Subject: Wall cabinet for network equipment, 3,000 a year

Hello,

We install networks in schools and small offices and need our own enclosed wall cabinet for 19-inch equipment: 12 units high, mounting faces to EIA-310. We expect to take 3,000 a year.

A full cabinet holds 70 kg. Our deepest unit reaches 400 mm behind its ears and needs cable room behind it. Some units are also held at the back, with 450 to 500 mm between front and rear mounting faces; their rear ears slide 25 mm. Cable bundles up to 45 mm thick arrive from the ceiling, the floor or the wall behind.

Two people hang it on concrete or solid brick with our usual M8 sleeve anchors (10 mm sleeves), and nobody can reach behind it. Empty, it may weigh 35 kg. It may take up 700 mm of wall width and 720 mm of height, including any room needed to hang it, and stand 670 mm off the wall with the door shut.

The equipment gives off 300 W. The air inside may be 15 K warmer than the room, also after any one moving part of the cooling has failed. There is a 230 V socket nearby. Rooms are dry; we ask for IP20, and 0.1 ohm or less from any metal panel to the earth terminal.

The front door must lock, open at least 180 degrees, and hang on either side, as decided on site. Both sides must come off without tools while the equipment runs, and must lock too.

We can pay 170 euros each. I know you are a sheet-metal shop with no press large enough to stamp a whole panel, and one frame-welding station on a single shift, so please design for that.

Regards,
Purchasing, network installations

---

**What the wall and the frame must carry**

I rate the cabinet at 80 kg (785 N), to leave margin over the 70 kg asked. Equipment held only at its front ears puts all of that on the front rails. With the rails fully forward, the centre of 400 mm deep units lies about 0.35 m from the wall. The empty cabinet adds about 308 N at 0.30 m. The top then pulls away from the wall with (785 × 0.35 + 308 × 0.30) / 0.563 ≈ 650 N, and the bottom pushes on it as hard.

Both sides come off in service, so they can't brace anything. The frame is an open rectangle on each side and its corners must take the bending. Door and front frame add about 98 N at the front, so each of the four depth beams carries (785 + 98) / 4 ≈ 221 N. It bends in an S between uprights whose centres are 519 mm apart: 221 × 0.26 ≈ 57 Nm at each corner.

**Corners that work without the sides**

The simple corner is an upright welded on the beam's top flange. But the beam's web must stand inboard, where the rails bolt on, and the upright's nearest wall is 24 mm outboard of it. Over the upright's 54 mm depth, 57 Nm is a pull of about 1,060 N. On a 1.2 mm flange with a 24 mm lever, that is far past yield.

So a 1.9 mm bracket closes each beam end into a box and sends a tongue 50 mm up inside the upright. Its neck is 48.4 mm wide: 57,000 / (1.9 × 48.4² / 6) ≈ 77 MPa, against at least 140 MPa yield for DC01.

Uprights, beams, trays and panels are 1.21 mm DC01. About 25 kg of the cabinet is this sheet; 1.5 mm would add 6 kg and break the 35 kg limit.

**Hanging it when nobody can reach behind**

Bolting the back straight to the wall means two people hold over 30 kg while a third starts nuts. Instead, a 4.76 mm S235 strip goes up first on four M8 anchors. Its two hooks pass through windows in the back, and the cabinet comes down on them. The hooks need about 33 mm of lift, which fits the 720 mm height.

The hooks slope at 35 degrees, and notched 3 mm plates behind the back panel settle on the slopes and centre the cabinet. Each hook takes about 325 N of pull and 546 N of weight. Even with the pull at the top of the hook's flat land, 38 mm above the root where the hook leaves the strip, the stress is (325 × 38 + 546 × 9) / 166 mm³ ≈ 104 MPa, against 235. An M6 screw through each hook, driven from inside, stops the cabinet being lifted off. A rib on the floor's rear skirt bears on the wall below.

**Rails that move**

Long slots with sliding nuts would give any depth, but rely on friction and add loose parts. I use 25 threaded holes at 20 mm pitch in each beam. Moving one M6 screw at each rail end gives 448, 468, 488 or 508 mm, and the 25 mm ears cover the steps. At 448 mm there is about 460 mm from the mounting face to the hooks, so a 400 mm unit keeps 60 mm for cables.

The rails are 1.9 mm angles with square holes for cage nuts. One symmetrical rail serves all four corners.

**Air through the front, out of the top**

300 W at 15 K needs 300 / (1.2 × 1005 × 15) ≈ 17 l/s. A solid or glazed door would leave only slots to feed the equipment. I perforate the door with 4,716 hexagons 5.8 mm across: about 1,370 cm² open, just under 60% of the field.

One fan would meet the flow but not the failure case, so two 120 mm, 230 V fans sit in the roof. I estimate 19 l/s from one alone with the top unit filled. With both running I aim at 400 W, which needs 22 l/s. They run constantly; a thermostat would cost money and could itself fail.

**A door for either hand**

Leaf hinges would need two sets of fixings. Pivots 7 mm in from the front and side faces need only holes, and let the door fold back 225 degrees. The lower pin is fixed and rides on a nylon washer; the upper is a 5 mm spring bolt, drawn 5.5 mm to free the door. Door, roof and floor have pivot holes at both sides, so the door is turned over to change hands. A bought cam lock at mid-height reaches a slot in either upright.

**Sides without tools**

Screws fail the brief. Each side hooks behind a ledge on the floor and tips shut, and two sprung sliders shoot into the uprights. A finger draws each back 6 mm against about 4 to 7 N. A bought miniature lock puts a peg in the slider's way.

**What to tool and what to punch**

- Uprights, beams, rails and corner brackets run at 6,000 to 12,000 of each piece a year and are small enough for blanking dies, then the brake.
- Roof, floor, door, back and sides are too big for the press. They are turret punched; all but the flat back are folded. Lips bent first stop short of the corners to let the punch in.
- Latch housings (ABS) and sliders (acetal) are moulded, 12,000 each.
- Fans, guards, cord set, locks, anchors and screws are bought.

One welding station must turn out 12 or 13 frames a day, under 40 minutes each. So the corner brackets slip in with 0.6 mm play and locate the joint, while roof, floor and rails are screwed on. Whether the welding then fits the 40 minutes isn't shown: a trial frame must be timed before release, with the corner seams of roof, floor and door counted in if they share the station.

**Order of assembly**

1. Weld brackets into beams and hook plates to the back; jig and weld the frame; coat it with threads and earth points masked.
2. Screw in the rails, back cover and floor.
3. Build the latches into the sides and hang them.
4. Fit fans and cord set to the roof; screw it on.
5. Stand the door on its pin and let the bolt shoot up.
6. Connect and test the earth leads and fans.
7. On site, anchor the strip, hang the cabinet, drive the two screws.

**Check against the brief**

- 12 units, EIA-310: met; hole columns 465.1 mm apart, 451.5 mm clear before paint.
- 70 kg: to be tested. By calculation the corner brackets and hooks bear 80 kg; the welds and wall anchors are still to be proved under load.
- 400 mm units, 450 to 500 mm mounting: met.
- 45 mm bundles: met; openings are 336.5 × 52.5 mm in roof and floor, 350 × 100 mm in the back. With 400 mm units the front rails must stand at least one step forward of the 448 mm setting, or the units leave only about 28 mm of the roof and floor openings clear.
- Space: met; 605 mm wide over the side locks, 648 mm high over screw heads and 681 mm with the lift for hanging, 607 mm from the wall to the door lock.
- Hanging by two people: met; under 16 kg each, and every anchor and screw is reached from the front or from inside.
- 35 kg: met at about 31.4 kg with wall strip and anchors. My own aim of 26.4 kg is missed, and these gauges can't reach it. That stays open: it takes sheet about a fifth thinner, and the frame worked out again for it.
- 15 K with one fan stopped: to be tested; the margin is small.
- IP20: missed in use. At least one cable cover is off for the cables and the fans' cord, and nothing closes the opening round them. With all covers on, the hung cabinet meets it. A finger can get in beside the cables, where mains equipment runs. Before release, each opening in use needs a cover that closes round the cables and the cord, tried with the IP2X probes.
- 0.1 ohm: to be tested; studs, leads and serrated screws provide the paths, but the back cover and cable covers have only plain M4 screws. Paint can insulate these covers, and a fault could then make them live, so their screws need serrated heads too before release. The model still has the plain screws here, and it lacks the covers that close round the cables and the cord.
- Door: met, 225 degrees, either hand, locked.
- Sides: met. The side next to the hinges can't come off while the door is folded right back.
- 170 euros: not costed; sheet, bought parts and shop time must be added up before release. Shared frame pieces, punched panels and uncontrolled fans serve it.

Other weak spots: a door forced past its open stop dents the upright, and the fans are always at full speed, about 48 dB(A) by estimate. Both are open: the door needs a buffer where it meets the upright, which isn't in the model yet, and I must ask you whether that noise suits your rooms.

design.py (build123d, millimetres) builds the pieces and their assembly, and ends with product, the parts list, where each made piece names the folder of its shop programs. Its other words: bodies: what moves as one, the first standing still; joins: how the copies of a body hold; joints: a tree, each at 0 in the pose drawn; after: joints that move first; holds_by: the pair that keeps a setting, or hand, or load; lifts_off: kept on by its weight, or free to be pulled out; stops: copies that meet at the end of a range; springs: their two ends; cables: drawn only; order: each copy with the way it comes from, and how far; show: about six seconds of the product at work; stands: false if it is held, hung or bolted down; mounted: what a wall, door or bench holds; carries: the load of its use; yearly: how many are made in a year; spec: the ratings, loads, sizes and flows of such a product; tools: tool points with their payload. Part 1 of 2:

FILE: design.py
"""12U wall-mount rack cabinet: a welded frame, screwed trays, a perforated door and two latched sides."""
from math import cos, degrees, radians, sin, tan

from build123d import *
from build123d.topology.shape_core import SkipClean

# Sheet; every inside bend radius is one thickness
T, RAIL_T = 1.21, 1.9  # stock gauges for 1.2 and 2
CORNER_T, CAM_T, HANGER_T, BRACKET_T = 1.9, 3.04, 3.04, 4.76
BEND, SEAM, RELIEF = 2 * T, 0.3, 2
SLIP = 0.6  # play of the corner brackets in beams and uprights, before they are welded
PUNCH_ROOM = 14  # lips that are bent first stop short of the corners, to let the punch in
CLEAR, CLINCH = {4: 4.5, 5: 5.5, 6: 7}, {4: 5.4, 6: 8.7}  # holes for screws and for clinch nuts, by thread
TAP_D, TAP_H = 6, 1.5  # drawn collars, tapped M6

# Body, measured from the middle of the frame
WIDTH, DEPTH, HEIGHT = 598, 600, 639
FRAME_D, DOOR_ROOM, SKIRT = 573, 24, 38
SIDE, END, TOP = WIDTH / 2, FRAME_D / 2, HEIGHT / 2
FRONT = -END - DOOR_ROOM
REAR, CENTRE, OPENING = FRONT + DEPTH, FRONT + DEPTH / 2, TOP - SKIRT
MID = TOP + 4.5  # the screw heads under the floor are lowest

# Roof and floor; their corner seams are welded shut and ground, also along the ends of the ledge that holds the door
FRONT_LEDGE, SIDE_LEDGE = 25, 9.5
VENT_W, VENT_L, VENT_PITCH = 3, 26, 6
FRONT_VENTS, SIDE_VENTS, FLOOR_VENTS, FLOOR_VENT_Y = 75, 78, 68, FRONT + 110
TRAY_SCREW_X, TRAY_SCREW_Y = 265, (-248.5, -194.5, 194.5, 248.5)
ENTRY, ENTRY_R, ENTRY_Y = (336.5, 52.5), 6, REAR - 82
COVER, COVER_R, COVER_SCREWS, PIP_D, PIP_H = (360, 62), 3, (-175, 175), 6, 0.7
FANS = [(100, CENTRE), (-100, CENTRE)]
FAN, FAN_H, FAN_HOLES, FAN_BORE, HUB_D, GUARD_T = 119, 38, 104.8, 115, 48, 1.6  # fan 120 seat
RINGS, RING_W, SPOKES, SPOKE_W = (27, 36.5, 46, 55.5), 4.5, 6, 3
WALL_RIB, WALL_RIB_R, WALL_RIB_Z = (540, 5), 2, 14  # on the floor's rear skirt; it bears on the wall

# Frame
POST_W, POST_D, POST_BACK, POST_LIP = 24, 54, 20, 12
POST_BACK_LIP = 10
CAM_SLOT, TONGUE_SLOT, SLOT_IN = (66, 4.8), (50, 6.2), 4.8
HANG_D, HANG_Z = 4, 255  # holes to hang the pieces by in the paint line
BEAM_X, BEAM_L, BEAM_FOOT, UPSTAND, UPSTAND_L = 251, 539, 26, 49, 456
BEAM_HOLES, BEAM_PITCH, BEAM_HOLE_Z, BEAM_WINDOW = 25, 20, 27.5, (20, 320)
CORNER_X, CORNER_Y, CORNER_H = 44, (END - POST_D, BEAM_L / 2), 50  # brackets box in the beams' ends
GUSSET_Z, CORNER_LEAD = 15, 5
CROSS_L, CROSS_D, CROSS_SET, CROSS_EAR, CROSS_HOLES, CROSS_HOLE_Y = WIDTH - 2 * POST_W, 29, 1.5, 6, 23, 19.5
CROSS_FOOT, CROSS_NOTCH = 20, END - BEAM_L / 2
BACK_Y, REAR_D, REAR_HOLE_Y = END - 7, 24, 14  # the back is set in, to make room for the wall bracket
BACK, BACK_ENTRY, BACK_ENTRY_Z = (CROSS_L, HEIGHT - 6), (350, 100), 15
BACK_COVER, BACK_COVER_SCREWS = (380, 116), (-183, 183)
RIB_W, RIB_H, RIB_Z = 14, 4, (197, 228)
RIBS = [(s * z, length) for s, length in ((-1, 400), (1, 270)) for z in RIB_Z]  # the upper ones end at the hook windows

# Rails: EIA-310, rack 19, 12U
U, UNITS, U_HOLES, SQUARE, COLUMNS, RAIL_CLEAR = 44.45, 12, (6.35, 22.225, 38.1), 9.6, 465.1, 451.5  # before the paint
RAIL_L, RAIL_D, RAIL_SCREW_Y, RAIL_SQUARE_Y, RAIL_SLOT = 611, 32, 14, 20.5, (12, 6.5)
TICK, TICK_X, RAIL_SLOT_X, RAIL_SLOT_Z = (4, 1), 8.5, 14, 295
MOUNTING_DEPTH = 448
REAR_RAIL = (BEAM_HOLES - 1) / 2 * BEAM_PITCH + RAIL_SCREW_Y
FRONT_RAIL, RAIL_SCREW_Z = REAR_RAIL - MOUNTING_DEPTH, TOP - BEAM_HOLE_Z

# Door: x toward the lock, y up, z into the cabinet; its corner seams are welded shut and ground
DOOR_W, DOOR_H, DOOR_D, DOOR_LIP = 596, 557, 21, 12
DOOR_OPEN, DOOR_STOP = 225, 3.5  # a little further its face meets the upright
MESH_FLATS, MESH_PITCH, MESH_STEP, MESH_COLUMNS, MESH_ROWS, MESH_BAND = 5.8, 7.5, 6.5, 72, 66, 4
PIVOT_IN, PIN_D, PIN_PLAY = 7, 5, 0.4
PIVOT_X, PIVOT_Y = SIDE - PIVOT_IN, FRONT + PIVOT_IN
COLLAR_D, COLLAR_L, PIN_L, SPIGOT_L, CHAMFER = 9, 2, 6, 2, 0.5
BOLT_L, BOLT_OUT, BOLT_TRAVEL, HANDLE_D, HANDLE_L, HANDLE_DROP = 56, 7, 5.5, 3, 36, 20
RING_D, RING_T = 10, 1.9  # the bolt's collar, on which the door rides when it is hung on the left
GUIDE_W, GUIDE_X, GUIDE_TAB, GUIDE_EDGE = 13, 18, 14, 4.5
BOLT_SPRING = dict(wire=0.7, outer=7.4, active_coils=9, free_length=27, fitted_length=22)
GUIDE_DROP = HANDLE_DROP + HANDLE_D / 2 + BOLT_SPRING["fitted_length"]
LOCK_X, LOCK_D, LOCK_FLATS, LOCK_SQUARE = DOOR_W / 2 - 42, 19, 16, 7  # 19 x 16 cam lock hole
CAM_Z, CAM_L, CAM_W = DOOR_ROOM + SLOT_IN + 0.2, 30, 22  # the cam keeps the bumpers squeezed
BUMPER_D, BUMPER_H, BUMPERS = 8, 3.5, [(DOOR_W / 2 - PIVOT_IN, y) for y in (255, -255)]

# Side panels: y up, z into the cabinet
PANEL_W, PANEL_D, PANEL_GAP, PANEL_HOLES = 463, 16, 1.5, (-171, 0, 171)
PANEL_LIP = 8  # as wide as the punch allows
PANEL_HOOK, HOOK_PLAY, PANEL_TILT = 8, 0.9, 25  # the lower lip hooks behind the floor's ledge
OVERTRAVEL = 1.5  # a side goes so far past flush, which lets the tongues find their slots
BEAM_TOP = SIDE - PANEL_D - OVERTRAVEL - T - BEAM_X

# Latches: x toward the panel's edge, z into the cabinet
LATCH_X, LATCH_Z, LATCH_TRAVEL = 187.5, 186, 6
BEZEL, BEZEL_R, WALL, DRAFT, PLAY = (62, 32), 1.5, 2, 0.6, 0.2
CASE, CASE_D = (56, 27), 22.4
KEEPER_X, KEEPER_W = (9.5, 21), 1.8  # ledges that keep the slider in
ARM_X, ARM_W, ARM_L, ARM_REACH, BARB = -5, 9, 16, 6, 1  # snap arms
CASE_PLAY, GRIP = 0.3, T + 0.4  # room for the paint round the case and under the barbs
SLIDER_X, SLIDER_W, SLIDER_D, POCKET_X, POCKET_D = 3.5, 22.2, 20, (8, 23.5), 18
LEAN = CASE_D * tan(radians(DRAFT))
HOLLOW = *[(WALL - side / 2 - LEAN, side / 2 - WALL + LEAN) for side in CASE], (CASE_D, 0)
WINDOW = (POCKET_X[0] - LATCH_TRAVEL - 0.5, POCKET_X[1]), (WALL - CASE[1] / 2, CASE[1] / 2 - WALL), (-WALL, SLIDER_D + PLAY)
TONGUE_X, TONGUE_W, TONGUE_T, TONGUE_PLAY = 49, 18, 6, 0.3  # it stands 4 deep in the upright
TONGUE_TIP, RAMP = 0.6, 40  # the ramp's angle to the way the side shuts
PLUG_X, PLUG_D, PLUG_FLATS, PLUG_L = -12, 12, 10.8, 9
PEG_R, PEG_D, PEG_L, FIN, FIN_PLAY = 3.2, 3, 3.2, 2.4, 0.6  # the lock's peg and the fin that it blocks
SEAT_X, SPRING_Z = WALL - CASE[0] / 2, 17
LATCH_SPRING = dict(wire=0.7, outer=8, active_coils=10, free_length=37, fitted_length=SLIDER_X - SEAT_X)

# Wall bracket: its two hooks pass through windows in the back and rise inside it
BRACKET, BRACKET_TOP = (538, 56), 261  # low enough for the hooks to end under the rear beam
HOOK_X, HOOK_W, HOOK_SLIT, KNEE_Z, HOOK_SLOPE, HOOK_LAND = (-201, 201), 44, 3, 246, 35, 20
FLARE, FLARE_L = 30, 14  # the hooks' tips lead in, and are as short as the brake allows
WALL_PLAY = 2.5  # between the wall and the skirts, when the back lies against the hooks
WALL_Y, HOOK_SEAT, HOOK_SCREW_Z = REAR + WALL_PLAY, KNEE_Z - 0.7, KNEE_Z + 10.5
HOOK_HOLE_D, HOOK_HOLE_Z = 9.5, HOOK_SCREW_Z - 0.9  # the screw enters wherever the cabinet lands on the slope
HOOK_WINDOW, HOOK_WINDOW_Z = (94, 72), HOOK_SEAT - 32
HANGER, NOTCH_W, NOTCH_D = (BACK[0] - 2 * HOOK_X[1], 66), HOOK_W + 1, 5
ANCHORS, ANCHOR_Z, SLEEVE_D = [x + dx for x in HOOK_X for dx in (-35, 35)], 229, 10
ANCHOR_HOLE = SLEEVE_D + 1  # the wall is drilled, and the sleeves are set, through the bracket

# Earth studs, and the fans' moulded cord set, which lies under the roof in front of them
STUD_FOOT, LUG_T, LUGS = 0.8, 0.8, 9  # the other studs take push-on tabs
CORD_D, CORD_Y, CORD_Z, CORD_SQUEEZE, CLAMP_EAR, STRAP_D = 6, -135, 6, 0.8, 3, 3
SPLITTER, SPLITTER_X, CLAMP_X, HARNESS_STUDS = (40, 20, 14), 135, 180, (-16, 16)
FAN_PINS_X, FAN_PINS_Z, FAN_PLUG, PIN_GRIP = 42, 9, (14, 20, 9), 0.05

LOW = (Align.CENTER, Align.CENTER, Align.MIN)
HIGH = (Align.CENTER, Align.CENTER, Align.MAX)
OVER = Rot(180, 0, 0)


def section(*corners, t=T):
    """Cross-section of folded sheet, t thick to the left of its corners."""
    points = [Vector(c) for c in corners]
    left = [(b - a).normalized().rotate(Axis.Z, 90) for a, b in zip(points, points[1:])]
    across = [p + (m + n) * t / (1 + m.dot(n)) for p, m, n in zip(points, left[:1] + left, left + left[-1:])]
    with BuildSketch(mode=Mode.PRIVATE) as strip:
        Polygon(*points, *reversed(across), align=None)
        for p, q, m, n in zip(points[1:], across[1:], left, left[1:]):
            for corner, radius in zip((q, p) if m.cross(n).Z > 0 else (p, q), (t, 2 * t)):
                fillet(strip.vertices().sort_by_distance(corner)[0], radius)
    return strip.sketch


def edge(x, y, facing):
    """The plane across an edge of a tray: x outward, y up its wall."""
    return Plane(Pos(x, y) * Rot(90, facing, 0))


def wall(plane, length, height, reach, lip=0, lip_length=0):
    """A wall folded up from a tray; its flat reaches on to close the corners. A lip folds in, or out if negative."""
    flat_top = height - BEND if lip else height
    extrude(plane * section((-2 * BEND, 0), (0, 0), (0, flat_top)), length / 2, both=True)
    with Locations(plane * Pos(-T / 2, (BEND + flat_top) / 2)):
        Box(T, flat_top - BEND, reach)
    if lip:
        top = height if lip > 0 else height - T
        extrude(plane * section((0, BEND), (0, top), (-lip, top)), lip_length / 2, both=True)


def block(x, y, z, mode=Mode.SUBTRACT):
    """Takes away, or adds, the box between three pairs of limits."""
    with Locations((sum(x) / 2, sum(y) / 2, sum(z) / 2)):
        Box(*(abs(b - a) for a, b in (x, y, z)), mode=mode)


def holes(plane, points, d):
    """Holes through the sheet that lies on the plane."""
    with Locations(plane), Locations(*points):
        Cylinder(d / 2, T, align=LOW, mode=Mode.SUBTRACT)


def rib(plane, length, width, radius, height):
    """Embossed in the sheet that lies on the plane; the sizes are those of its flat top."""
    for z, mode in ((T, Mode.ADD), (0, Mode.SUBTRACT)):
        with BuildSketch(mode=Mode.PRIVATE) as foot:
            RectangleRounded(length + 2 * height, width + 2 * height, radius + height)
        extrude(plane.offset(z) * foot.sketch, height, taper=45, mode=mode)


def row(count, pitch):
    return [(i - (count - 1) / 2) * pitch for i in range(count)]


def double_d(d, flats):
    with BuildSketch(mode=Mode.PRIVATE) as outline:
        Circle(d / 2)
        Rectangle(d, flats, mode=Mode.INTERSECT)
    return outline.sketch


def vents(count, y=SKIRT / 2):
    with BuildSketch(mode=Mode.PRIVATE) as slots:
        with Locations((0, y)), GridLocations(VENT_PITCH, 0, count, 1):
            Rectangle(VENT_W, VENT_L)
    return slots.sketch


def tray(pattern):
    """Roof or floor, lying as the floor does: skirts, ledges, screw and pivot holes, cable entry and vents."""
    across, along, inside = WIDTH - 2 * BEND, DEPTH - 2 * BEND, WIDTH - 2 * (T + SEAM)
    with BuildPart() as part:
        with BuildSketch():
            with Locations((0, CENTRE)):
                Rectangle(across, along)
            with Locations(*[(s * TRAY_SCREW_X, y) for s in (1, -1) for y in TRAY_SCREW_Y]):
                Circle(CLEAR[6] / 2, mode=Mode.SUBTRACT)
            with Locations((0, ENTRY_Y)):
                RectangleRounded(*ENTRY, ENTRY_R, mode=Mode.SUBTRACT)
        extrude(amount=T)
        wall(edge(0, FRONT, -90), across, SKIRT, inside, FRONT_LEDGE, inside)
        wall(edge(0, REAR, 90), across, SKIRT, inside)
        for s in (1, -1):
            wall(edge(s * SIDE, CENTRE, 90 - 90 * s), along, SKIRT, DEPTH)
            block((s * SIDE, s * (SIDE - T)), (-PANEL_W / 2 - RELIEF, PANEL_W / 2 + RELIEF), (SKIRT - BEND - T, SKIRT))
            extrude(edge(s * SIDE, 0, 90 - 90 * s) * section((0, BEND), (0, SKIRT), (-SIDE_LEDGE, SKIRT)), PANEL_W / 2, both=True)
        with Locations((PIVOT_X, PIVOT_Y, SKIRT), (-PIVOT_X, PIVOT_Y, SKIRT)):
            Hole((PIN_D + PIN_PLAY) / 2, T)
        holes(Plane.XY, [(x, ENTRY_Y) for x in COVER_SCREWS], CLINCH[4])
        openings = [pattern, Plane.XZ.offset(-FRONT - T) * vents(FRONT_VENTS),
                    *[Plane.YZ.offset(x) * vents(SIDE_VENTS) for x in (-SIDE, SIDE - T)]]
        extrude([face for opening in openings for face in opening.faces()], T, mode=Mode.SUBTRACT)
    return part.part


def make_floor():
    with BuildPart() as floor:
        add(tray(vents(FLOOR_VENTS, FLOOR_VENT_Y)))
        rib(Plane((0, REAR - T, WALL_RIB_Z), x_dir=(1, 0, 0), z_dir=(0, 1, 0)), *WALL_RIB, WALL_RIB_R, WALL_PLAY)
    return floor.part


def ring_arc(radius):
    """The angles between which the middle line of a grille slot runs."""
    start = degrees((SPOKE_W + RING_W) / 2 / radius)
    return start, 360 / SPOKES - start


def make_roof():
    with BuildSketch() as grilles:
        with Locations(*FANS):
            with GridLocations(FAN_HOLES, FAN_HOLES, 2, 2):
                Circle(CLEAR[4] / 2)
            with PolarLocations(0, SPOKES):
                for radius in RINGS:
                    SlotArc(Edge.make_circle(radius, Plane.XY, *ring_arc(radius)), RING_W)
    return tray(grilles.sketch)


def make_cable_cover():
    with BuildPart() as cover:
        with BuildSketch():
            RectangleRounded(*COVER, COVER_R)
            with Locations(*[(x, 0) for x in COVER_SCREWS]):
                Circle(CLEAR[4] / 2, mode=Mode.SUBTRACT)
        extrude(amount=T)
        Cylinder(PIP_D / 2, T + PIP_H, align=LOW)  # half-sheared pip
        Cylinder(PIP_D / 2, PIP_H, align=LOW, mode=Mode.SUBTRACT)
    return cover.part


def make_back_cover():
    with BuildPart() as cover:
        with BuildSketch():
            RectangleRounded(*BACK_COVER, COVER_R)
            with Locations(*[(x, 0) for x in BACK_COVER_SCREWS]):
                Circle(CLEAR[4] / 2, mode=Mode.SUBTRACT)
        extrude(amount=T)
    return cover.part


def make_upright():
    """About its outer corner; alike at both ends, so that one piece serves all four corners."""
    with BuildPart() as upright:
        extrude(section((-POST_W, POST_LIP), (-POST_W, 0), (0, 0), (0, POST_D), (-POST_BACK, POST_D),
                        (-POST_BACK, POST_D - POST_BACK_LIP)), OPENING, both=True)
        with BuildSketch(Plane.YZ.offset(-POST_W)):  # for the door's cam
            with Locations((SLOT_IN + CAM_SLOT[1] / 2, 0)):
                Rectangle(*CAM_SLOT, rotation=90)
        extrude(amount=T, mode=Mode.SUBTRACT)
        with BuildSketch(Plane.XZ.offset(-POST_D)):  # for the latch tongues
            with Locations((-SLOT_IN - TONGUE_SLOT[1] / 2, 0)), GridLocations(0, 2 * LATCH_Z, 1, 2):
                Rectangle(*TONGUE_SLOT, rotation=90)
            with Locations((-POST_BACK / 2, 0)), GridLocations(0, 2 * HANG_Z, 1, 2):
                Circle(HANG_D / 2)
        extrude(amount=T, mode=Mode.SUBTRACT)
    return upright.part


def beam_threads():
    """A depth beam's tapped collars: the row for the rails in its web, and those for the tray in its foot."""
    return [*[Pos(0, y, BEAM_HOLE_Z) * Rot(0, 90, 0) for y in row(BEAM_HOLES, BEAM_PITCH)],
            *[Pos(TRAY_SCREW_X - BEAM_X, y, T) for y in TRAY_SCREW_Y]]


def make_depth_beam():
    """About its web and the tray's outer face; the upstand stops the side panel, the ears take the corner brackets."""
    with BuildPart() as beam:
        extrude(Plane.XZ * section((BEAM_TOP, UPSTAND), (BEAM_TOP, SKIRT), (0, SKIRT), (0, T), (BEAM_FOOT, T)),
                BEAM_L / 2, both=True)
        for s in (1, -1):
            block((BEAM_TOP - T, BEAM_TOP + T), (s * UPSTAND_L / 2, s * BEAM_L), (0, UPSTAND))
            block((BEAM_FOOT, CORNER_X), [s * y for y in CORNER_Y], (T, 2 * T), Mode.ADD)
            block((BEAM_FOOT, CORNER_X - CORNER_T), [s * y for y in CORNER_Y], (SKIRT - T, SKIRT), Mode.ADD)
        with BuildSketch(Plane.XY.offset(SKIRT)):
            with Locations(((BEAM_TOP + T) / 2, 0)):
                SlotOverall(BEAM_WINDOW[1], BEAM_WINDOW[0], rotation=90)
        extrude(amount=-T, mode=Mode.SUBTRACT)
        with Locations(*beam_threads()):
            Cylinder((TAP_D + T) / 2, T + TAP_H, align=LOW)
            Cylinder(TAP_D / 2, T + TAP_H, align=LOW, mode=Mode.SUBTRACT)
    return beam.part


def make_corner_bracket(end):
    """Lies as the depth beam does, at its end 1 or -1: two wings close the channel, a gusset leads on to the tongue in the upright."""
    (near, far), foot, top = CORNER_Y, 2 * T, SKIRT - T - SLIP
    left, right, tip = near + T, END - T - SLIP, SKIRT + CORNER_H
    root_near, root_far = near + 2 * CORNER_T, far - 2 * CORNER_T
    with BuildPart() as corner:
        extrude(Plane.XY.offset(foot) * section((T, near), (CORNER_X, near), (CORNER_X, far), (T, far), t=CORNER_T), top - foot, dir=(0, 0, 1))
        chamfer(corner.edges().filter_by(Axis.Y).group_by(Axis.X)[0], T)
        block((0, CORNER_X), (root_far, far), (GUSSET_Z, SKIRT))
        with BuildSketch(Plane.YZ.offset(CORNER_X)):
            Polygon((root_near, GUSSET_Z + RELIEF), (far, GUSSET_Z + RELIEF), (right, SKIRT - RELIEF), (right, tip - CORNER_LEAD),
                    (right - RELIEF, tip), (left + RELIEF, tip), (left, tip - CORNER_LEAD), (left, SKIRT + RELIEF), (root_near, SKIRT + RELIEF), align=None)
        extrude(amount=-CORNER_T)
        if end < 0:
            mirror(about=Plane.XZ, mode=Mode.REPLACE)
    return corner.part


def make_front_beam():
    """About the frame's front face and the tray's outer face; the uprights stand on its ears."""
    lip = CROSS_SET + T
    with BuildPart() as beam:
        extrude(Plane.YZ * section((CROSS_D - CROSS_FOOT, T), (CROSS_D, T), (CROSS_D, SKIRT), (lip, SKIRT), (lip, UPSTAND)),
                CROSS_L / 2 + CROSS_EAR, both=True)
        for s in (1, -1):
            block((s * BEAM_X, s * SIDE), (CROSS_NOTCH, CROSS_D), (0, SKIRT))
            block((s * BEAM_X, s * SIDE), (0, CROSS_D), (0, SKIRT / 2))
            block((s * CROSS_L / 2, s * SIDE), (0, lip + T), (0, UPSTAND))
        holes(Plane.XY.offset(SKIRT - T), [(x, CROSS_HOLE_Y) for x in row(CROSS_HOLES, BEAM_PITCH)], CLEAR[5])
    return beam.part


def make_rear_beam():
    """About the back panel and the tray's outer face; its ears lie behind the depth beams."""
    with BuildPart() as beam:
        extrude(Plane.YZ * section((-REAR_D, T), (0, T), (0, SKIRT), (-REAR_D, SKIRT)), CROSS_L / 2, both=True)
        for s in (1, -1):
            block((s * BEAM_X, s * SIDE), (-REAR_D, BEAM_L / 2 - BACK_Y), (0, SKIRT))
        holes(Plane.XY.offset(SKIRT - T), [(x, -REAR_HOLE_Y) for x in row(CROSS_HOLES, BEAM_PITCH)], CLEAR[5])
    return beam.part


def make_back_panel():
    """y up, z into the cabinet."""
    with BuildPart() as back:
        with BuildSketch():
            Rectangle(*BACK)
            with Locations((0, BACK_ENTRY_Z)):
                RectangleRounded(*BACK_ENTRY, ENTRY_R, mode=Mode.SUBTRACT)
            with Locations(*[(x, HOOK_WINDOW_Z) for x in HOOK_X]):
                RectangleRounded(*HOOK_WINDOW, ENTRY_R, mode=Mode.SUBTRACT)
        extrude(amount=T)
        for y, length in RIBS:
            rib(Plane((0, y, 0)), length, RIB_W, ENTRY_R, RIB_H)
        holes(Plane.XY, [(x, BACK_ENTRY_Z) for x in BACK_COVER_SCREWS], CLINCH[4])
        holes(Plane.XY, [(x, HOOK_SCREW_Z) for x in HOOK_X], CLEAR[6])
    return back.part


def make_hanger_plate():
    """About its nut. It spreads a hook's load into the rear beam and the upright; its notch is the seat, and centres the cabinet."""
    with BuildPart() as plate:
        with BuildSketch():
            with Locations((0, HOOK_SEAT - NOTCH_D - HOOK_SCREW_Z)):
                RectangleRounded(*HANGER, COVER_R, align=(Align.CENTER, Align.MIN))
                Trapezoid(NOTCH_W + 2 * NOTCH_D, NOTCH_D, 45, align=(Align.CENTER, Align.MIN), mode=Mode.SUBTRACT)
            Circle(CLINCH[6] / 2, mode=Mode.SUBTRACT)
        extrude(amount=HANGER_T)
    return plate.part

def make_rail():
    """About its outer corner, the mounting face at y = 0."""
    heights = [u - U / 2 + hole for u in row(UNITS, U) for hole in U_HOLES]
    with BuildPart() as rail:
        extrude(section((RAIL_CLEAR / 2 - BEAM_X, 0), (0, 0), (0, RAIL_D), t=RAIL_T), RAIL_L / 2, both=True)
        with BuildSketch(Plane.XZ):
            with Locations(*[(COLUMNS / 2 - BEAM_X, z) for z in heights]):
                Rectangle(SQUARE, SQUARE)
            with Locations((-RAIL_SLOT_X, RAIL_SLOT_Z), (-RAIL_SLOT_X, -RAIL_SLOT_Z)):
                SlotOverall(*RAIL_SLOT)
        extrude(amount=-RAIL_T, mode=Mode.SUBTRACT)
        with BuildSketch(Plane.YZ):
            with Locations(*[(RAIL_SQUARE_Y, z) for z in heights]):
                Rectangle(SQUARE, SQUARE)
            with Locations((RAIL_SCREW_Y, RAIL_SCREW_Z), (RAIL_SCREW_Y, -RAIL_SCREW_Z)):
                Circle(CLEAR[6] / 2)
        extrude(amount=-RAIL_T, mode=Mode.SUBTRACT)
        with BuildSketch(Plane.XZ):  # a tick for each U
            with Locations(*[(-TICK_X, z) for z in row(UNITS, U)]):
                Rectangle(*TICK)
        extrude(amount=-0.2, mode=Mode.SUBTRACT)
    return rail.part


def door_tray():
    """The door without its perforation."""
    across, up, inside = DOOR_W - 2 * BEND, DOOR_H - 2 * BEND, DOOR_W - 2 * (T + SEAM)
    with BuildPart() as door:
        with BuildSketch():
            Rectangle(across, up)
            with Locations((LOCK_X, 0)):
                add(double_d(LOCK_D + 2 * PLAY, LOCK_FLATS + 2 * PLAY), rotation=90, mode=Mode.SUBTRACT)
        extrude(amount=T)
        for s in (1, -1):
            wall(edge(s * DOOR_W / 2, 0, 90 - 90 * s), up, DOOR_D, DOOR_H, DOOR_LIP, up)
            wall(edge(0, s * DOOR_H / 2, 90 * s), across, DOOR_D, inside, DOOR_LIP, DOOR_W - 2 * (DOOR_D + PUNCH_ROOM))
        with BuildSketch(Plane.XZ):  # pivot holes in all four corners
            with Locations((PIVOT_X, PIVOT_IN), (-PIVOT_X, PIVOT_IN)):
                Circle((PIN_D + PIN_PLAY) / 2)
        extrude(amount=DOOR_H / 2, both=True, mode=Mode.SUBTRACT)
    return door.part


def honeycomb(columns, holes=()):
    """So many columns of the door's field; its sides zigzag along the webs."""
    zigzag = [(MESH_STEP / 6 * (1 if i % 2 else -1), y) for i, y in enumerate(row(2 * MESH_ROWS + 3, MESH_PITCH / 2))]
    outline = [(x + s * columns * MESH_STEP / 2, y) for s in (1, -1) for x, y in zigzag[::s]]
    return Solid.extrude(Face(Wire.make_polygon(outline), holes), (0, 0, T))


def make_door():
    hexagon = RegularPolygon(MESH_FLATS / 2, 6, major_radius=False).wire()
    band = honeycomb(MESH_BAND, [Pos(x, y) * hexagon for i, x in enumerate(row(MESH_BAND, MESH_STEP)) for y in row(MESH_ROWS - i % 2, MESH_PITCH)])
    with BuildPart() as door:
        add(door_tray())
        add(honeycomb(MESH_COLUMNS), mode=Mode.SUBTRACT)
    with SkipClean():  # the perforated field, patterned from one band of columns
        return door.solid().fuse(*[Pos(x, 0) * band for x in row(MESH_COLUMNS // MESH_BAND, MESH_BAND * MESH_STEP)], glue=True)


def make_pivot_pin():
    """The door's lower flange lies on the collar, at z = 0."""
    with BuildPart() as pin:
        Cylinder(PIN_D / 2, SPIGOT_L, align=LOW)
        Cylinder(COLLAR_D / 2, COLLAR_L, align=HIGH)
        Cylinder(PIN_D / 2, COLLAR_L + PIN_L, align=HIGH)
        chamfer(pin.edges().sort_by(Axis.Z)[0], CHAMFER)
    return pin.part


def make_spring_bolt():
    """The door's upper face is at z = 0."""
    with BuildPart() as bolt:
        with Locations((0, 0, BOLT_OUT)):
            Cylinder(PIN_D / 2, BOLT_L, align=HIGH)
        chamfer(bolt.edges().filter_by(GeomType.CIRCLE), CHAMFER)
        with Locations(Plane.YZ * Pos(0, -HANDLE_DROP)):
            Hole(HANDLE_D / 2)
    return bolt.part


def make_bolt_collar():
    with BuildPart() as collar:
        Cylinder(RING_D / 2, RING_T, align=LOW)
        Hole((PIN_D + PIN_PLAY) / 2)
    return collar.part


def make_bolt_guide():
    """About the bolt, as the bolt is; the slot's ends stop the handle."""
    with BuildPart() as guide:
        extrude(Plane.XZ.offset(GUIDE_EDGE) * section((-GUIDE_X - GUIDE_TAB, -BEND), (-GUIDE_X, -BEND), (-GUIDE_X, -GUIDE_DROP - T),
                                                      (GUIDE_EDGE, -GUIDE_DROP - T)), GUIDE_W, dir=(0, 1, 0))
        with BuildSketch(Plane.YZ.offset(-GUIDE_X)):
            with Locations((0, -HANDLE_DROP - BOLT_TRAVEL / 2)):
                Rectangle(HANDLE_D + PIN_PLAY, BOLT_TRAVEL + HANDLE_D)
        extrude(amount=T, mode=Mode.SUBTRACT)
        Hole((PIN_D + PIN_PLAY) / 2)
    return guide.part


def make_door_cam():
    with BuildPart() as cam:
        with BuildSketch():
            SlotCenterPoint((CAM_L / 2 - CAM_W / 4, 0), (0, 0), CAM_W)
            Rectangle(LOCK_SQUARE + 2 * PLAY, LOCK_SQUARE + 2 * PLAY, mode=Mode.SUBTRACT)
        extrude(amount=CAM_T)
    return cam.part


def make_side_panel():
    top, inside = OPENING - PANEL_GAP, PANEL_W - 2 * (T + SEAM)
    middle, height = -PANEL_GAP / 2, OPENING + top
    with BuildPart() as panel:
        with Locations((0, middle)):
            Box(PANEL_W - 2 * BEND, height - 2 * BEND, T, align=LOW)
        for s in (1, -1):
            wall(edge(s * PANEL_W / 2, middle, 90 - 90 * s), height - 2 * BEND, PANEL_D, height, PANEL_LIP, height - 2 * BEND)
        wall(edge(0, top, 90), PANEL_W - 2 * BEND, PANEL_D, inside, PANEL_LIP, PANEL_W - 2 * (PANEL_D + PUNCH_ROOM))
        wall(edge(0, -OPENING, -90), PANEL_W - 2 * BEND, SIDE_LEDGE + HOOK_PLAY + T, inside, -PANEL_HOOK, inside)
        with BuildSketch():
            with Locations((LATCH_X, LATCH_Z), (-LATCH_X, LATCH_Z)):
                Rectangle(CASE[0] + 2 * CASE_PLAY, CASE[1] + 2 * CASE_PLAY)
        extrude(amount=T, mode=Mode.SUBTRACT)
        with BuildSketch(Plane.YZ):
            with Locations((LATCH_Z, SLOT_IN + TONGUE_PLAY + TONGUE_T / 2)):
                Rectangle(TONGUE_W + 2, TONGUE_T + 2 * TONGUE_PLAY)
            with Locations((HANG_Z, PANEL_D / 2), (-HANG_Z, PANEL_D / 2)):
                Circle(HANG_D / 2)
        extrude(amount=PANEL_W / 2, both=True, mode=Mode.SUBTRACT)
        with BuildSketch(Plane.XZ.offset(-top)):
            with Locations(*[(x, PANEL_D / 2) for x in PANEL_HOLES]):
                Circle(HANG_D / 2)
        extrude(amount=T, mode=Mode.SUBTRACT)
    return panel.part


def drafted(x, y, z, mode=Mode.ADD):
    """A box between pairs of limits, which narrows by the draft from the first z to the second."""
    with BuildSketch(Plane.XY.offset(z[0]), mode=Mode.PRIVATE) as base:
        with Locations((sum(x) / 2, sum(y) / 2)):
            Rectangle(abs(x[1] - x[0]), abs(y[1] - y[0]))
    extrude(base.sketch, abs(z[1] - z[0]), dir=(0, 0, z[1] - z[0]), taper=DRAFT, mode=mode)


def make_latch_housing():
    """The panel's outer face is at z = 0."""
    x, y = CASE[0] / 2, CASE[1] / 2
    with BuildPart() as housing:
        with BuildSketch():
            RectangleRounded(*BEZEL, BEZEL_R)
        extrude(amount=-WALL, taper=DRAFT)
        drafted((-x, x), (-y, y), (0, CASE_D))
        block((ARM_X - ARM_REACH, ARM_X + ARM_REACH), (-y, y), (0, ARM_L))
        with BuildSketch(Plane.YZ.offset(ARM_X)):  # snap arms
            Polygon((0, GRIP), (y + BARB, GRIP), (y + BARB, GRIP + 0.7), (y - LEAN, ARM_L / 3), (y - LEAN, ARM_L), (0, ARM_L), align=None)
            mirror(about=Plane.YZ)
        extrude(amount=ARM_W / 2, both=True)
        drafted(*HOLLOW, Mode.SUBTRACT)
        drafted((x - 2 * WALL, x + WALL), (-TONGUE_W / 2 - 0.5, TONGUE_W / 2 + 0.5), (CASE_D, SLOT_IN), Mode.SUBTRACT)
        drafted((-x - WALL, SEAT_X + WALL), (-FIN / 2 - 0.6, FIN / 2 + 0.6), (CASE_D, SPRING_Z - 3), Mode.SUBTRACT)  # for the spring's rod
        for s in (1, -1):
            drafted(KEEPER_X, (s * (y - WALL - KEEPER_W), s * (y - 1)), (0, CASE_D))
            drafted((SEAT_X - 1, SEAT_X + 2.5), (s * 4.1, s * 5.6), (0, SPRING_Z + 3))  # stepped ribs seat the spring
            drafted((SEAT_X - 1, SEAT_X + 2.5), (s * 2.8, s * 5), (0, SPRING_Z - 3))
        drafted(*WINDOW, Mode.SUBTRACT)
        with BuildSketch(Plane.XY * Pos(PLUG_X, 0)):
            add(double_d(PLUG_D + PLAY, PLUG_FLATS + PLAY))
        extrude(amount=-WALL, mode=Mode.SUBTRACT)
    return housing.part


def make_latch_slider():
    """As it lies in the housing, shot out. Drawn along y, from its middle."""
    front, face, bevel = -SEAT_X, SLOT_IN + TONGUE_PLAY, (TONGUE_T - TONGUE_TIP) * tan(radians(RAMP))
    stop, finger = PLUG_X + PLUG_D / 2 + LATCH_TRAVEL, PLUG_X + PEG_R + PEG_D / 2 + FIN_PLAY
    (push, far), floor = POCKET_X, WALL + PLAY
    with BuildPart() as slider:
        with BuildSketch(Plane.XZ):  # finger pocket; a shutter covers the rest of the window, and a chamfer rides over its edge
            Polygon((stop, PLAY), (push, PLAY), (push, floor), (SLIDER_X + WALL + 1, WALL + 3), (SLIDER_X + WALL + 1, POCKET_D), (far, POCKET_D), (far, PLAY),
                    (front - 1, PLAY), (front, PLAY + 1), (front, SLIDER_D), (SLIDER_X, SLIDER_D), (SLIDER_X, floor), (stop, floor), align=None)
        extrude(amount=SLIDER_W / 2, both=True, taper=DRAFT)
        with BuildSketch(Plane.XZ):  # tongue, with a ramp to ride over the upright
            Polygon((front - 1, face), (TONGUE_X, face), (TONGUE_X, face + TONGUE_TIP), (TONGUE_X - bevel, face + TONGUE_T), (front - 1, face + TONGUE_T), align=None)
            with Locations(((front + TONGUE_X - bevel) / 2, face + TONGUE_T / 2)):
                SlotOverall(TONGUE_X - bevel - front - 2, TONGUE_T - 2 * WALL, mode=Mode.SUBTRACT)
        extrude(amount=TONGUE_W / 2, both=True, taper=DRAFT)
        with BuildSketch(Plane.XZ):  # fin: travel stop, lock finger, and a rod that runs right through the spring
            Polygon((SLIDER_X + 1, 4), (stop, 4), (stop, PLUG_L + FIN_PLAY), (finger, PLUG_L + FIN_PLAY), (finger, PLUG_L + PEG_L),
                    (SLIDER_X + 1, PLUG_L + PEG_L), align=None)
            with Locations((SLIDER_X + 1, SPRING_Z)):
                Rectangle(SLIDER_X + 1 + CASE[0] / 2, 5, align=(Align.MAX, Align.CENTER))
        extrude(amount=FIN / 2, both=True)
    return slider.part


def hook_section():
    """Corners of a hook's rear face, y from the wall; the hanger plate rests on the slope, the back panel against the land above it."""
    rear, land = BACK_Y - WALL_Y, KNEE_Z + HOOK_LAND
    return ((0, BRACKET_TOP - BRACKET[1]), (0, KNEE_Z + rear * tan(radians(HOOK_SLOPE))), (rear, KNEE_Z), (rear, land),
            (rear - FLARE_L * sin(radians(FLARE)), land + FLARE_L * cos(radians(FLARE))))


def make_wall_bracket():
    """The wall is at y = 0."""
    root = hook_section()[1][1] - 2 * BRACKET_T
    with BuildPart() as bracket:
        with BuildSketch(Plane.XZ):
            with Locations((0, BRACKET_TOP - BRACKET[1] / 2)):
                Rectangle(*BRACKET)
            with Locations(*[(x, root) for x in HOOK_X]):
                Rectangle(HOOK_W + 2 * HOOK_SLIT, BRACKET[1], align=(Align.CENTER, Align.MIN), mode=Mode.SUBTRACT)
            with Locations(*[(x, ANCHOR_Z) for x in ANCHORS]):
                Circle(ANCHOR_HOLE / 2, mode=Mode.SUBTRACT)
        extrude(amount=BRACKET_T)
        for x in HOOK_X:
            extrude(Plane.YZ.offset(x) * section(*hook_section(), t=BRACKET_T), HOOK_W / 2, both=True)
        with Locations(*[Plane.XZ * Pos(x, HOOK_HOLE_Z) for x in HOOK_X]):
            Hole(HOOK_HOLE_D / 2)
    return bracket.part


# Springs and bought parts, by their outlines
def turned(*steps, bore=0):
    """A stack of round steps, each (diameter, from, to)."""
    with BuildPart() as part:
        for d, start, end in steps:
            with Locations((0, 0, (start + end) / 2)):
                Cylinder(d / 2, abs(end - start))
        if bore:
            Hole(bore / 2)
    return part.part


def make_spring(spring):
    return turned((spring["outer"], 0, spring["fitted_length"]), bore=spring["outer"] - 2 * spring["wire"])


def make_screw(d, length, head_d, head_h):
    """Domed head with a cross recess."""
    with BuildPart() as screw:
        Cylinder(head_d / 2, head_h, align=LOW)
        fillet(screw.edges().sort_by(Axis.Z)[-1], 0.6 * head_h)
        Cylinder(d / 2, length, align=HIGH)
        with Locations((0, 0, head_h)), PolarLocations(0, 2, angular_range=180):
            Box(d, d / 5, head_h, mode=Mode.SUBTRACT)
    return screw.part


def make_nut(d, flats, height):
    with BuildPart() as nut:
        with BuildSketch():
            RegularPolygon(flats / 2, 6, major_radius=False)
            Circle(d / 2, mode=Mode.SUBTRACT)
        extrude(amount=height)
    return nut.part


def make_clinch_nut(d, body_d, height):
    return turned((CLINCH[d], -0.9, 0), (body_d, 0, height), bore=d)


def make_lock_shell(d, flats, head_d, head_h, length):
    """The head bears on z = 0."""
    with BuildPart() as shell:
        Cylinder(head_d / 2, head_h, align=HIGH)
        chamfer(shell.edges().sort_by(Axis.Z)[0], head_h / 3)
        extrude(double_d(d, flats), length)
        Hole(flats / 2 - 0.6)
        with Locations((0, 0, -head_h)):
            Cylinder(7.2, 1.2, align=LOW, mode=Mode.SUBTRACT)
    return shell.part


def make_latch_lock():
    with BuildPart() as shell:
        add(make_lock_shell(PLUG_D, PLUG_FLATS, 20, 1.5, WALL + PLUG_L))
        with BuildSketch(Plane.YZ):  # spring wings that snap behind the bezel
            Polygon((PLUG_FLATS / 2 - 0.3, WALL), (PLUG_FLATS / 2 + 0.6, WALL), (PLUG_FLATS / 2 - 0.3, WALL + 5), align=None)
            mirror(about=Plane.YZ)
        extrude(amount=2, both=True)
    return shell.part


def lock_plug(flats, head_h, length):
    with BuildPart() as plug:
        add(turned((14, -head_h, 1.1 - head_h), (flats - 1.3, -head_h, length)))
        with Locations((0, 0, -head_h)):
            Box(7, 1.8, 8, align=LOW, mode=Mode.SUBTRACT)
    return plug.part


def make_door_plug():
    with BuildPart() as plug:
        add(lock_plug(LOCK_FLATS, 4, CAM_Z))
        with Locations((0, 0, CAM_Z)):
            Box(LOCK_SQUARE, LOCK_SQUARE, CAM_T - 0.2, align=LOW)
            Hole(2.5, 10)
    return plug.part


def make_latch_plug():
    with BuildPart() as plug:
        add(lock_plug(PLUG_FLATS, 1.5, WALL + PLUG_L))
        with Locations((0, PEG_R, WALL + PLUG_L)):
            Cylinder(PEG_D / 2, PEG_L, align=LOW)
    return plug.part


def make_key():
    with BuildPart() as key:
        with BuildSketch():
            Circle(10)
            Rectangle(30, 6.5, align=(Align.MIN, Align.CENTER))
            with Locations((-5, 0)):
                Circle(2, mode=Mode.SUBTRACT)
        extrude(amount=1.6)
    return key.part


def fan_pins(place, grip=0, mode=Mode.ADD):
    with Locations(place), GridLocations(8, 0, 2, 1):
        Box(2.8, 8, 0.8 - grip, align=(Align.CENTER, Align.MIN, Align.CENTER), mode=mode)


def make_fan_frame():
    """The outlet face is at z = 0."""
    with BuildPart() as frame:
        with BuildSketch(Plane.XY, Plane.XY.offset(FAN_H - 4)):
            RectangleRounded(FAN, FAN, 6)
        extrude(amount=4)
        with GridLocations(FAN_HOLES, FAN_HOLES, 2, 2):  # closed corners
            Cylinder(4.5, FAN_H, align=LOW)
            Hole(2)  # tapped M4
        Cylinder(FAN / 2 - 0.5, FAN_H, align=LOW)
        Hole(FAN_BORE / 2)
        with PolarLocations(0, 2, 45, 180):
            Box(FAN_BORE + 1, 5, 3, align=LOW)
        add(turned((HUB_D, 0, 6), (HUB_D - 8, 6, 28)))
        with Locations((FAN_PINS_X, FAN / 2 - 6, FAN_PINS_Z)):  # terminals
            Box(12, 12, 10)
        fan_pins(Pos(FAN_PINS_X, FAN / 2, FAN_PINS_Z))
    return frame.part


def make_fan_rotor():
    with BuildPart() as rotor:
        with PolarLocations(FAN_BORE / 4 + 8, 5):
            Box(FAN_BORE / 2 - 14, 36, 1.6, rotation=(35, 0, 0))
        Cylinder(FAN_BORE / 2 - 1.5, FAN_H, mode=Mode.INTERSECT)
        Cylinder(HUB_D / 2, 28)
        with Locations((0, 0, 7.1)):
            Cylinder(HUB_D / 2 - 3.9, 28, align=HIGH, mode=Mode.SUBTRACT)
    return Pos(0, 0, 21) * rotor.part


def make_finger_guard():
    with BuildPart() as guard:
        with BuildSketch():
            for radius in range(58, 9, -8):
                Circle(radius)
                Circle(radius - GUARD_T, mode=Mode.SUBTRACT)
            with PolarLocations(0, 2, 45, 180):
                Rectangle(FAN_HOLES / cos(radians(45)), 3)
            with GridLocations(FAN_HOLES, FAN_HOLES, 2, 2):
                Circle(4.5)
                Circle(CLEAR[4] / 2, mode=Mode.SUBTRACT)
        extrude(amount=GUARD_T)
    return guard.part


def make_earth_lug(d=6):
    with BuildPart() as lug:
        Cylinder(d, LUG_T, align=LOW)
        block((0, 12), (-2, 2), (0, LUG_T), Mode.ADD)
        block((12, 20), (-2, 2), (0, 4), Mode.ADD)
        Hole(d / 2 + PLAY)
    return lug.part


def make_splitter():
    """The cord and both fan leads are moulded into it; it has a fixing ear on each side."""
    with BuildPart() as splitter:
        Box(*SPLITTER, align=LOW)
        fillet(splitter.edges().filter_by(Axis.Z), 4)
        with BuildSketch():
            SlotCenterToCenter(2 * HARNESS_STUDS[1], 12, rotation=90)
        extrude(amount=CORD_Z)
        stud_holes()
    return splitter.part


def make_cord_clamp():
    """The clamp's base; the cord is laid in its groove."""
    with BuildPart() as clamp:
        with BuildSketch():
            SlotCenterToCenter(2 * HARNESS_STUDS[1], 12, rotation=90)
        extrude(amount=CORD_Z)
        with Locations(Plane.YZ * Pos(0, CORD_Z)):
            Hole((CORD_D - CORD_SQUEEZE) / 2)
        stud_holes()
    return clamp.part


def make_clamp_bar():
    """Two nuts draw it down on the cord's sheath, until it meets the base."""
    with BuildPart() as bar:
        with BuildSketch():
            SlotCenterToCenter(2 * HARNESS_STUDS[1], 12, rotation=90)
        extrude(amount=CLAMP_EAR)
        Box(12, 3 * CORD_D, CORD_D, align=LOW)
        with Locations(Plane.YZ):
            Hole((CORD_D - CORD_SQUEEZE) / 2)
        with Locations(*[(0, y) for y in HARNESS_STUDS]):
            Hole(CLEAR[5] / 2)
    return bar.part


def stud_holes():
    with Locations(*[(0, y) for y in HARNESS_STUDS]):
        Hole(CLEAR[5] / 2)
        Cylinder(3.5, STUD_FOOT + PLAY, align=LOW, mode=Mode.SUBTRACT)


def make_fan_plug():
    with BuildPart() as plug:
        Box(*FAN_PLUG, align=(Align.CENTER, Align.MIN, Align.CENTER))
        fillet(plug.edges().filter_by(Axis.Y), 2)
        fan_pins(Pos(), PIN_GRIP, Mode.SUBTRACT)
    return plug.part


def make_clip(d):
    """Its eye lies one diameter above the sheet."""
    with BuildPart() as clip:
        Box(2 * d + 6, 2 * d + 6, 1.2, align=LOW)
        Box(d + 2, d + 3, 2 * d, align=LOW)
        with Locations(Plane.YZ * Pos(0, d)):
            Hole(d / 2)
    return clip.part


def make_mains_plug():
    with BuildPart() as plug:
        Box(30, 36, 18, align=LOW)
        fillet(plug.edges().filter_by(Axis.Z), 6)
        with Locations(Plane.YZ.offset(-15)), Locations((-9.5, 7), (9.5, 7), (0, 13)):
            Cylinder(2.4, 19, align=HIGH)
    return plug.part


# Where the pieces go
BODY = Pos(0, 0, MID)
SIDES = [BODY, BODY * Rot(0, 0, 180)]
TRAYS = [BODY * turn * Pos(0, 0, -TOP) for turn in (Rot(), Rot(0, 180, 0))]
FLOOR, ROOF = TRAYS
CORNERS = [BODY * turn for turn in (Rot(), Rot(0, 180, 0), Rot(180, 0, 0), Rot(0, 0, 180))]
BEAMS = [corner * Pos(BEAM_X, 0, -TOP) for corner in CORNERS]
RAILS = [corner * Pos(BEAM_X, y) for corner, y in zip(CORNERS, (FRONT_RAIL, FRONT_RAIL, -REAR_RAIL, -REAR_RAIL))]
BACK_AT = BODY * Location(Plane.XZ.offset(-BACK_Y - T))
HANGERS = [BACK_AT * Pos(x, HOOK_SCREW_Z) * Rot(0, 180, 0) for x in HOOK_X]
HINGE = BODY * Pos(PIVOT_X, PIVOT_Y) * Rot(0, 0, DOOR_OPEN)
DOOR = HINGE * Location(Plane((-PIVOT_X, -PIVOT_IN, 0), x_dir=(-1, 0, 0), z_dir=(0, 1, 0)))

PIN, BOLT, LOCK = HINGE * Pos(0, 0, -DOOR_H / 2), HINGE * Pos(0, 0, DOOR_H / 2), DOOR * Pos(LOCK_X, 0) * Rot(0, 0, -90)
PANELS = [side * Location(Plane((SIDE, 0, 0), x_dir=(0, -1, 0), z_dir=(-1, 0, 0))) for side in SIDES]
LATCHES = [panel * Pos(s * LATCH_X, LATCH_Z) * Rot(0, 0, 90 - 90 * s) for panel in PANELS for s in (1, -1)]
PLUGS = [latch * Pos(PLUG_X, 0, -WALL) for latch in LATCHES]
FANS_AT = [ROOF * Pos(x, y, T) * Rot(0, 0, 180) for x, y in FANS]
FAN_PLUGS = [fan * Pos(FAN_PINS_X, FAN / 2, FAN_PINS_Z) for fan in FANS_AT]
FAN_SCREWS = [fan * Pos(x, y) for fan in FANS_AT for x in row(2, FAN_HOLES) for y in row(2, FAN_HOLES)]
# The last guard screw of each fan also holds the ring of its earth tail
FAN_LUGS = [at * Pos(0, 0, FAN_H + GUARD_T) * Rot(0, 0, 90) for at in FAN_SCREWS[3::4]]
GUARD_SEATS = [at * Pos(0, 0, FAN_H + GUARD_T + (LUG_T if n % 4 == 3 else 0)) for n, at in enumerate(FAN_SCREWS)]
ANCHORS_AT = [BODY * Location(Plane.XZ.offset(BRACKET_T - WALL_Y)) * Pos(x, ANCHOR_Z) for x in ANCHORS]
SPLITTER_AT, CLAMP_AT, *LEAD_CLIPS = [ROOF * Pos(x, CORD_Y, T) for x in (SPLITTER_X, CLAMP_X, 20, -90)]
HARNESS = [at * Pos(0, y) for at in (SPLITTER_AT, CLAMP_AT) for y in HARNESS_STUDS]
LOOSE_STUDS = [DOOR * Pos(-262, 0, T) * Rot(0, 0, 90), PANELS[0] * Pos(110, 245, T) * Rot(0, 0, 180), PANELS[1] * Pos(-110, 245, T)]
# The first stud is for the cord's earth core alone, the ninth for the building's bonding conductor
STUDS = [ROOF * Pos(60, -190, T), ROOF * Pos(200, -205, T) * Rot(0, 0, 90),
         *[beam * Pos(15, y, SKIRT) * Rot(0, 0, turn) for beam in BEAMS[1:3] for y, turn in ((195, -90), (-195, 90))],
         BACK_AT * Pos(215, -260, T) * Rot(0, 0, 180), FLOOR * Pos(200, 205, T) * Rot(0, 0, 90), BACK_AT * Pos(-215, -260, T), *LOOSE_STUDS]
CLIPS = [stud * Pos(45, 0) for stud in LOOSE_STUDS]

if __name__ == "__main__":
    upright, depth_beam, front_beam, rear_beam, rail = make_upright(), make_depth_beam(), make_front_beam(), make_rear_beam(), make_rail()
    cover, panel, housing, slider = make_cable_cover(), make_side_panel(), make_latch_housing(), make_latch_slider()
    latch_spring, latch_lock, latch_plug = make_spring(LATCH_SPRING), make_latch_lock(), make_latch_plug()
    fan_frame, fan_rotor, guard, lug, key = make_fan_frame(), make_fan_rotor(), make_finger_guard(), make_earth_lug(), make_key()
    frame_screw, cover_screw, fan_screw = make_screw(6, 8, 13.6, 3.3), make_screw(4, 6, 8, 3.1), make_screw(4, 10, 8, 3.1)
    harness_stud, securing_screw = turned((6.5, 0, STUD_FOOT), (5, 0, 16)), make_screw(6, 14, 13.6, 3.3)
    fan_plug, fan_lug, lead_clip = make_fan_plug(), make_earth_lug(4), make_clip(CORD_D)
    harness_nut, earth_nut, anchor_nut = make_nut(5, 8, 6.2), make_nut(6, 10, 5.2), make_nut(8, 13, 6.8)
    cover_nut, hanger_nut, hanger = make_clinch_nut(4, 7.9, 2), make_clinch_nut(6, 11, 4), make_hanger_plate()
    right_corner, left_corner, clip = make_corner_bracket(1), make_corner_bracket(-1), make_clip(STRAP_D)
    stud, tooth_washer, guard_washer = turned((7.5, 0, STUD_FOOT), (6, 0, 12)), turned((11, 0, 0.7), bore=6.4), turned((8, 0, 0.5), bore=4.3)
    anchor, washer, spring_washer = turned((8, 13, 0), (SLEEVE_D, 0, -57)), turned((16, 0, 1.6), bore=8.4), turned((14.8, 0, 2), bore=8.2)
    bumper = extrude(Circle(BUMPER_D / 2), -BUMPER_H, taper=12)
    assembly = Compound(children=[
        FLOOR * make_floor(),  # Floor-1
        ROOF * make_roof(),  # Roof-1
        *[at * Pos(SIDE, -END) * upright for at in CORNERS],  # Upright
        *[at * depth_beam for at in BEAMS],  # Depth beam
        *[at * right_corner for at in BEAMS],  # Right corner bracket
        *[at * left_corner for at in BEAMS],  # Left corner bracket
        *[at * Pos(0, -END) * front_beam for at in TRAYS],  # Front beam
        *[at * Pos(0, BACK_Y) * rear_beam for at in TRAYS],  # Rear beam
        BACK_AT * make_back_panel(),  # Back panel-1
        *[at * hanger for at in HANGERS],  # Hanger plate
        *[at * Pos(0, 0, HANGER_T) * hanger_nut for at in HANGERS],  # Hanger nut
        BACK_AT * Pos(0, BACK_ENTRY_Z, T) * make_back_cover(),  # Back cover-1
        *[at * Pos(0, ENTRY_Y) * OVER * cover for at in TRAYS],  # Cable cover
        *[at * Pos(x, ENTRY_Y, -T) * OVER * cover_screw for at in TRAYS for x in COVER_SCREWS],  # Cover screw
        *[BACK_AT * Pos(x, BACK_ENTRY_Z, 2 * T) * cover_screw for x in BACK_COVER_SCREWS],  # Cover screw
        *[at * Pos(x, ENTRY_Y, T) * cover_nut for at in TRAYS for x in COVER_SCREWS],  # Cover nut
        *[BACK_AT * Pos(x, BACK_ENTRY_Z) * OVER * cover_nut for x in BACK_COVER_SCREWS],  # Cover nut
        *[at * Pos(s * TRAY_SCREW_X, y) * OVER * frame_screw for at in TRAYS for s in (1, -1) for y in TRAY_SCREW_Y],  # Tray screw
        *[at * rail for at in RAILS],  # Rail
        *[at * Pos(-RAIL_T, RAIL_SCREW_Y, s * RAIL_SCREW_Z) * Rot(0, -90, 0) * frame_screw for at in RAILS for s in (1, -1)],  # Rail screw
        DOOR * make_door(),  # Door-1
        PIN * make_pivot_pin(),  # Pivot pin-1
        PIN * Pos(0, 0, -COLLAR_L - 1) * turned((10, 0, 1), bore=5.3),  # Thrust washer-1
        BOLT * make_bolt_collar(),  # Bolt collar-1
        BOLT * make_bolt_guide(),  # Bolt guide-1
        BOLT * make_spring_bolt(),  # Spring bolt-1
        BOLT * Pos(4, 0, -HANDLE_DROP) * Rot(0, -90, 0) * turned((HANDLE_D, 0, HANDLE_L), bore=1.8),  # Bolt handle-1
        BOLT * Pos(0, 0, -GUIDE_DROP) * make_spring(BOLT_SPRING),  # Bolt spring-1
        LOCK * make_lock_shell(LOCK_D, LOCK_FLATS, 22, 4, CAM_Z - 1),  # Door lock-1
        LOCK * make_door_plug(),  # Door lock plug-1
        LOCK * Pos(0, 0, T) * make_nut(LOCK_D, 22, 4),  # Door lock nut-1
        LOCK * Pos(0, 0, CAM_Z) * make_door_cam(),  # Door cam-1
        LOCK * Pos(0, 0, CAM_Z + CAM_T) * turned((12, 0, 1.2), bore=5.3),  # Cam washer-1
        LOCK * Pos(0, 0, CAM_Z + CAM_T + 1.2) * make_screw(5, 10, 9.5, 3.7),  # Cam screw-1
        *[DOOR * Pos(x, y, DOOR_D) * OVER * bumper for x, y in BUMPERS],  # Bumper
        *[at * panel for at in PANELS],  # Side panel
        *[at * housing for at in LATCHES],  # Latch housing
        *[at * slider for at in LATCHES],  # Latch slider
        *[at * Pos(SEAT_X, 0, SPRING_Z) * Rot(0, 90, 0) * latch_spring for at in LATCHES],  # Latch spring
        *[at * latch_lock for at in PLUGS],  # Latch lock
        *[at * latch_plug for at in PLUGS],  # Latch lock plug
        *[at * fan_frame for at in FANS_AT],  # Fan
        *[at * fan_rotor for at in FANS_AT],  # Fan rotor
        *[at * Pos(0, 0, FAN_H) * guard for at in FANS_AT],  # Finger guard
        *[at * Pos(0, 0, -T) * OVER * fan_screw for at in FAN_SCREWS],  # Fan screw
        *[at * fan_lug for at in FAN_LUGS],  # Earth ring
        *[at * guard_washer for at in GUARD_SEATS],  # Guard washer
        *[at * Pos(0, 0, 0.5) * fan_screw for at in GUARD_SEATS],  # Guard screw
        SPLITTER_AT * make_splitter(),  # Cord splitter-1
        CLAMP_AT * make_cord_clamp(),  # Cord clamp-1
        CLAMP_AT * Pos(0, 0, CORD_Z) * make_clamp_bar(),  # Clamp bar-1
        *[at * harness_stud for at in HARNESS],  # Harness stud
        *[at * Pos(0, 0, CORD_Z) * harness_nut for at in HARNESS[:2]],  # Harness nut
        *[at * Pos(0, 0, CORD_Z + CLAMP_EAR) * harness_nut for at in HARNESS[2:]],  # Harness nut
        *[at * fan_plug for at in FAN_PLUGS],  # Fan plug
        *[at * lead_clip for at in LEAD_CLIPS],  # Lead clip
        FLOOR * Pos(-120, 120, T) * Rot(0, 0, 180) * make_mains_plug(),  # Mains plug-1
        *[FLOOR * Pos(20, y, T) * key for y in (130, 155)],  # Key
        *[at * stud for at in STUDS],  # Earth stud
        *[at * Pos(0, 0, STUD_FOOT) * lug for at in STUDS[:LUGS]],  # Earth lug
        *[at * Pos(0, 0, STUD_FOOT) * lug for at in STUDS[LUGS:]],  # Earth tab
        *[at * Pos(0, 0, STUD_FOOT + LUG_T) * tooth_washer for at in STUDS],  # Toothed washer
        *[at * Pos(0, 0, STUD_FOOT + LUG_T + 0.7) * earth_nut for at in STUDS],  # Earth nut
        *[at * clip for at in CLIPS],  # Strap clip
        BODY * Pos(0, WALL_Y) * make_wall_bracket(),  # Wall bracket-1
        *[BACK_AT * Pos(x, HOOK_SCREW_Z, T + BRACKET_T) * securing_screw for x in HOOK_X],  # Securing screw
        *[at * anchor for at in ANCHORS_AT],  # Anchor
        *[at * washer for at in ANCHORS_AT],  # Anchor washer
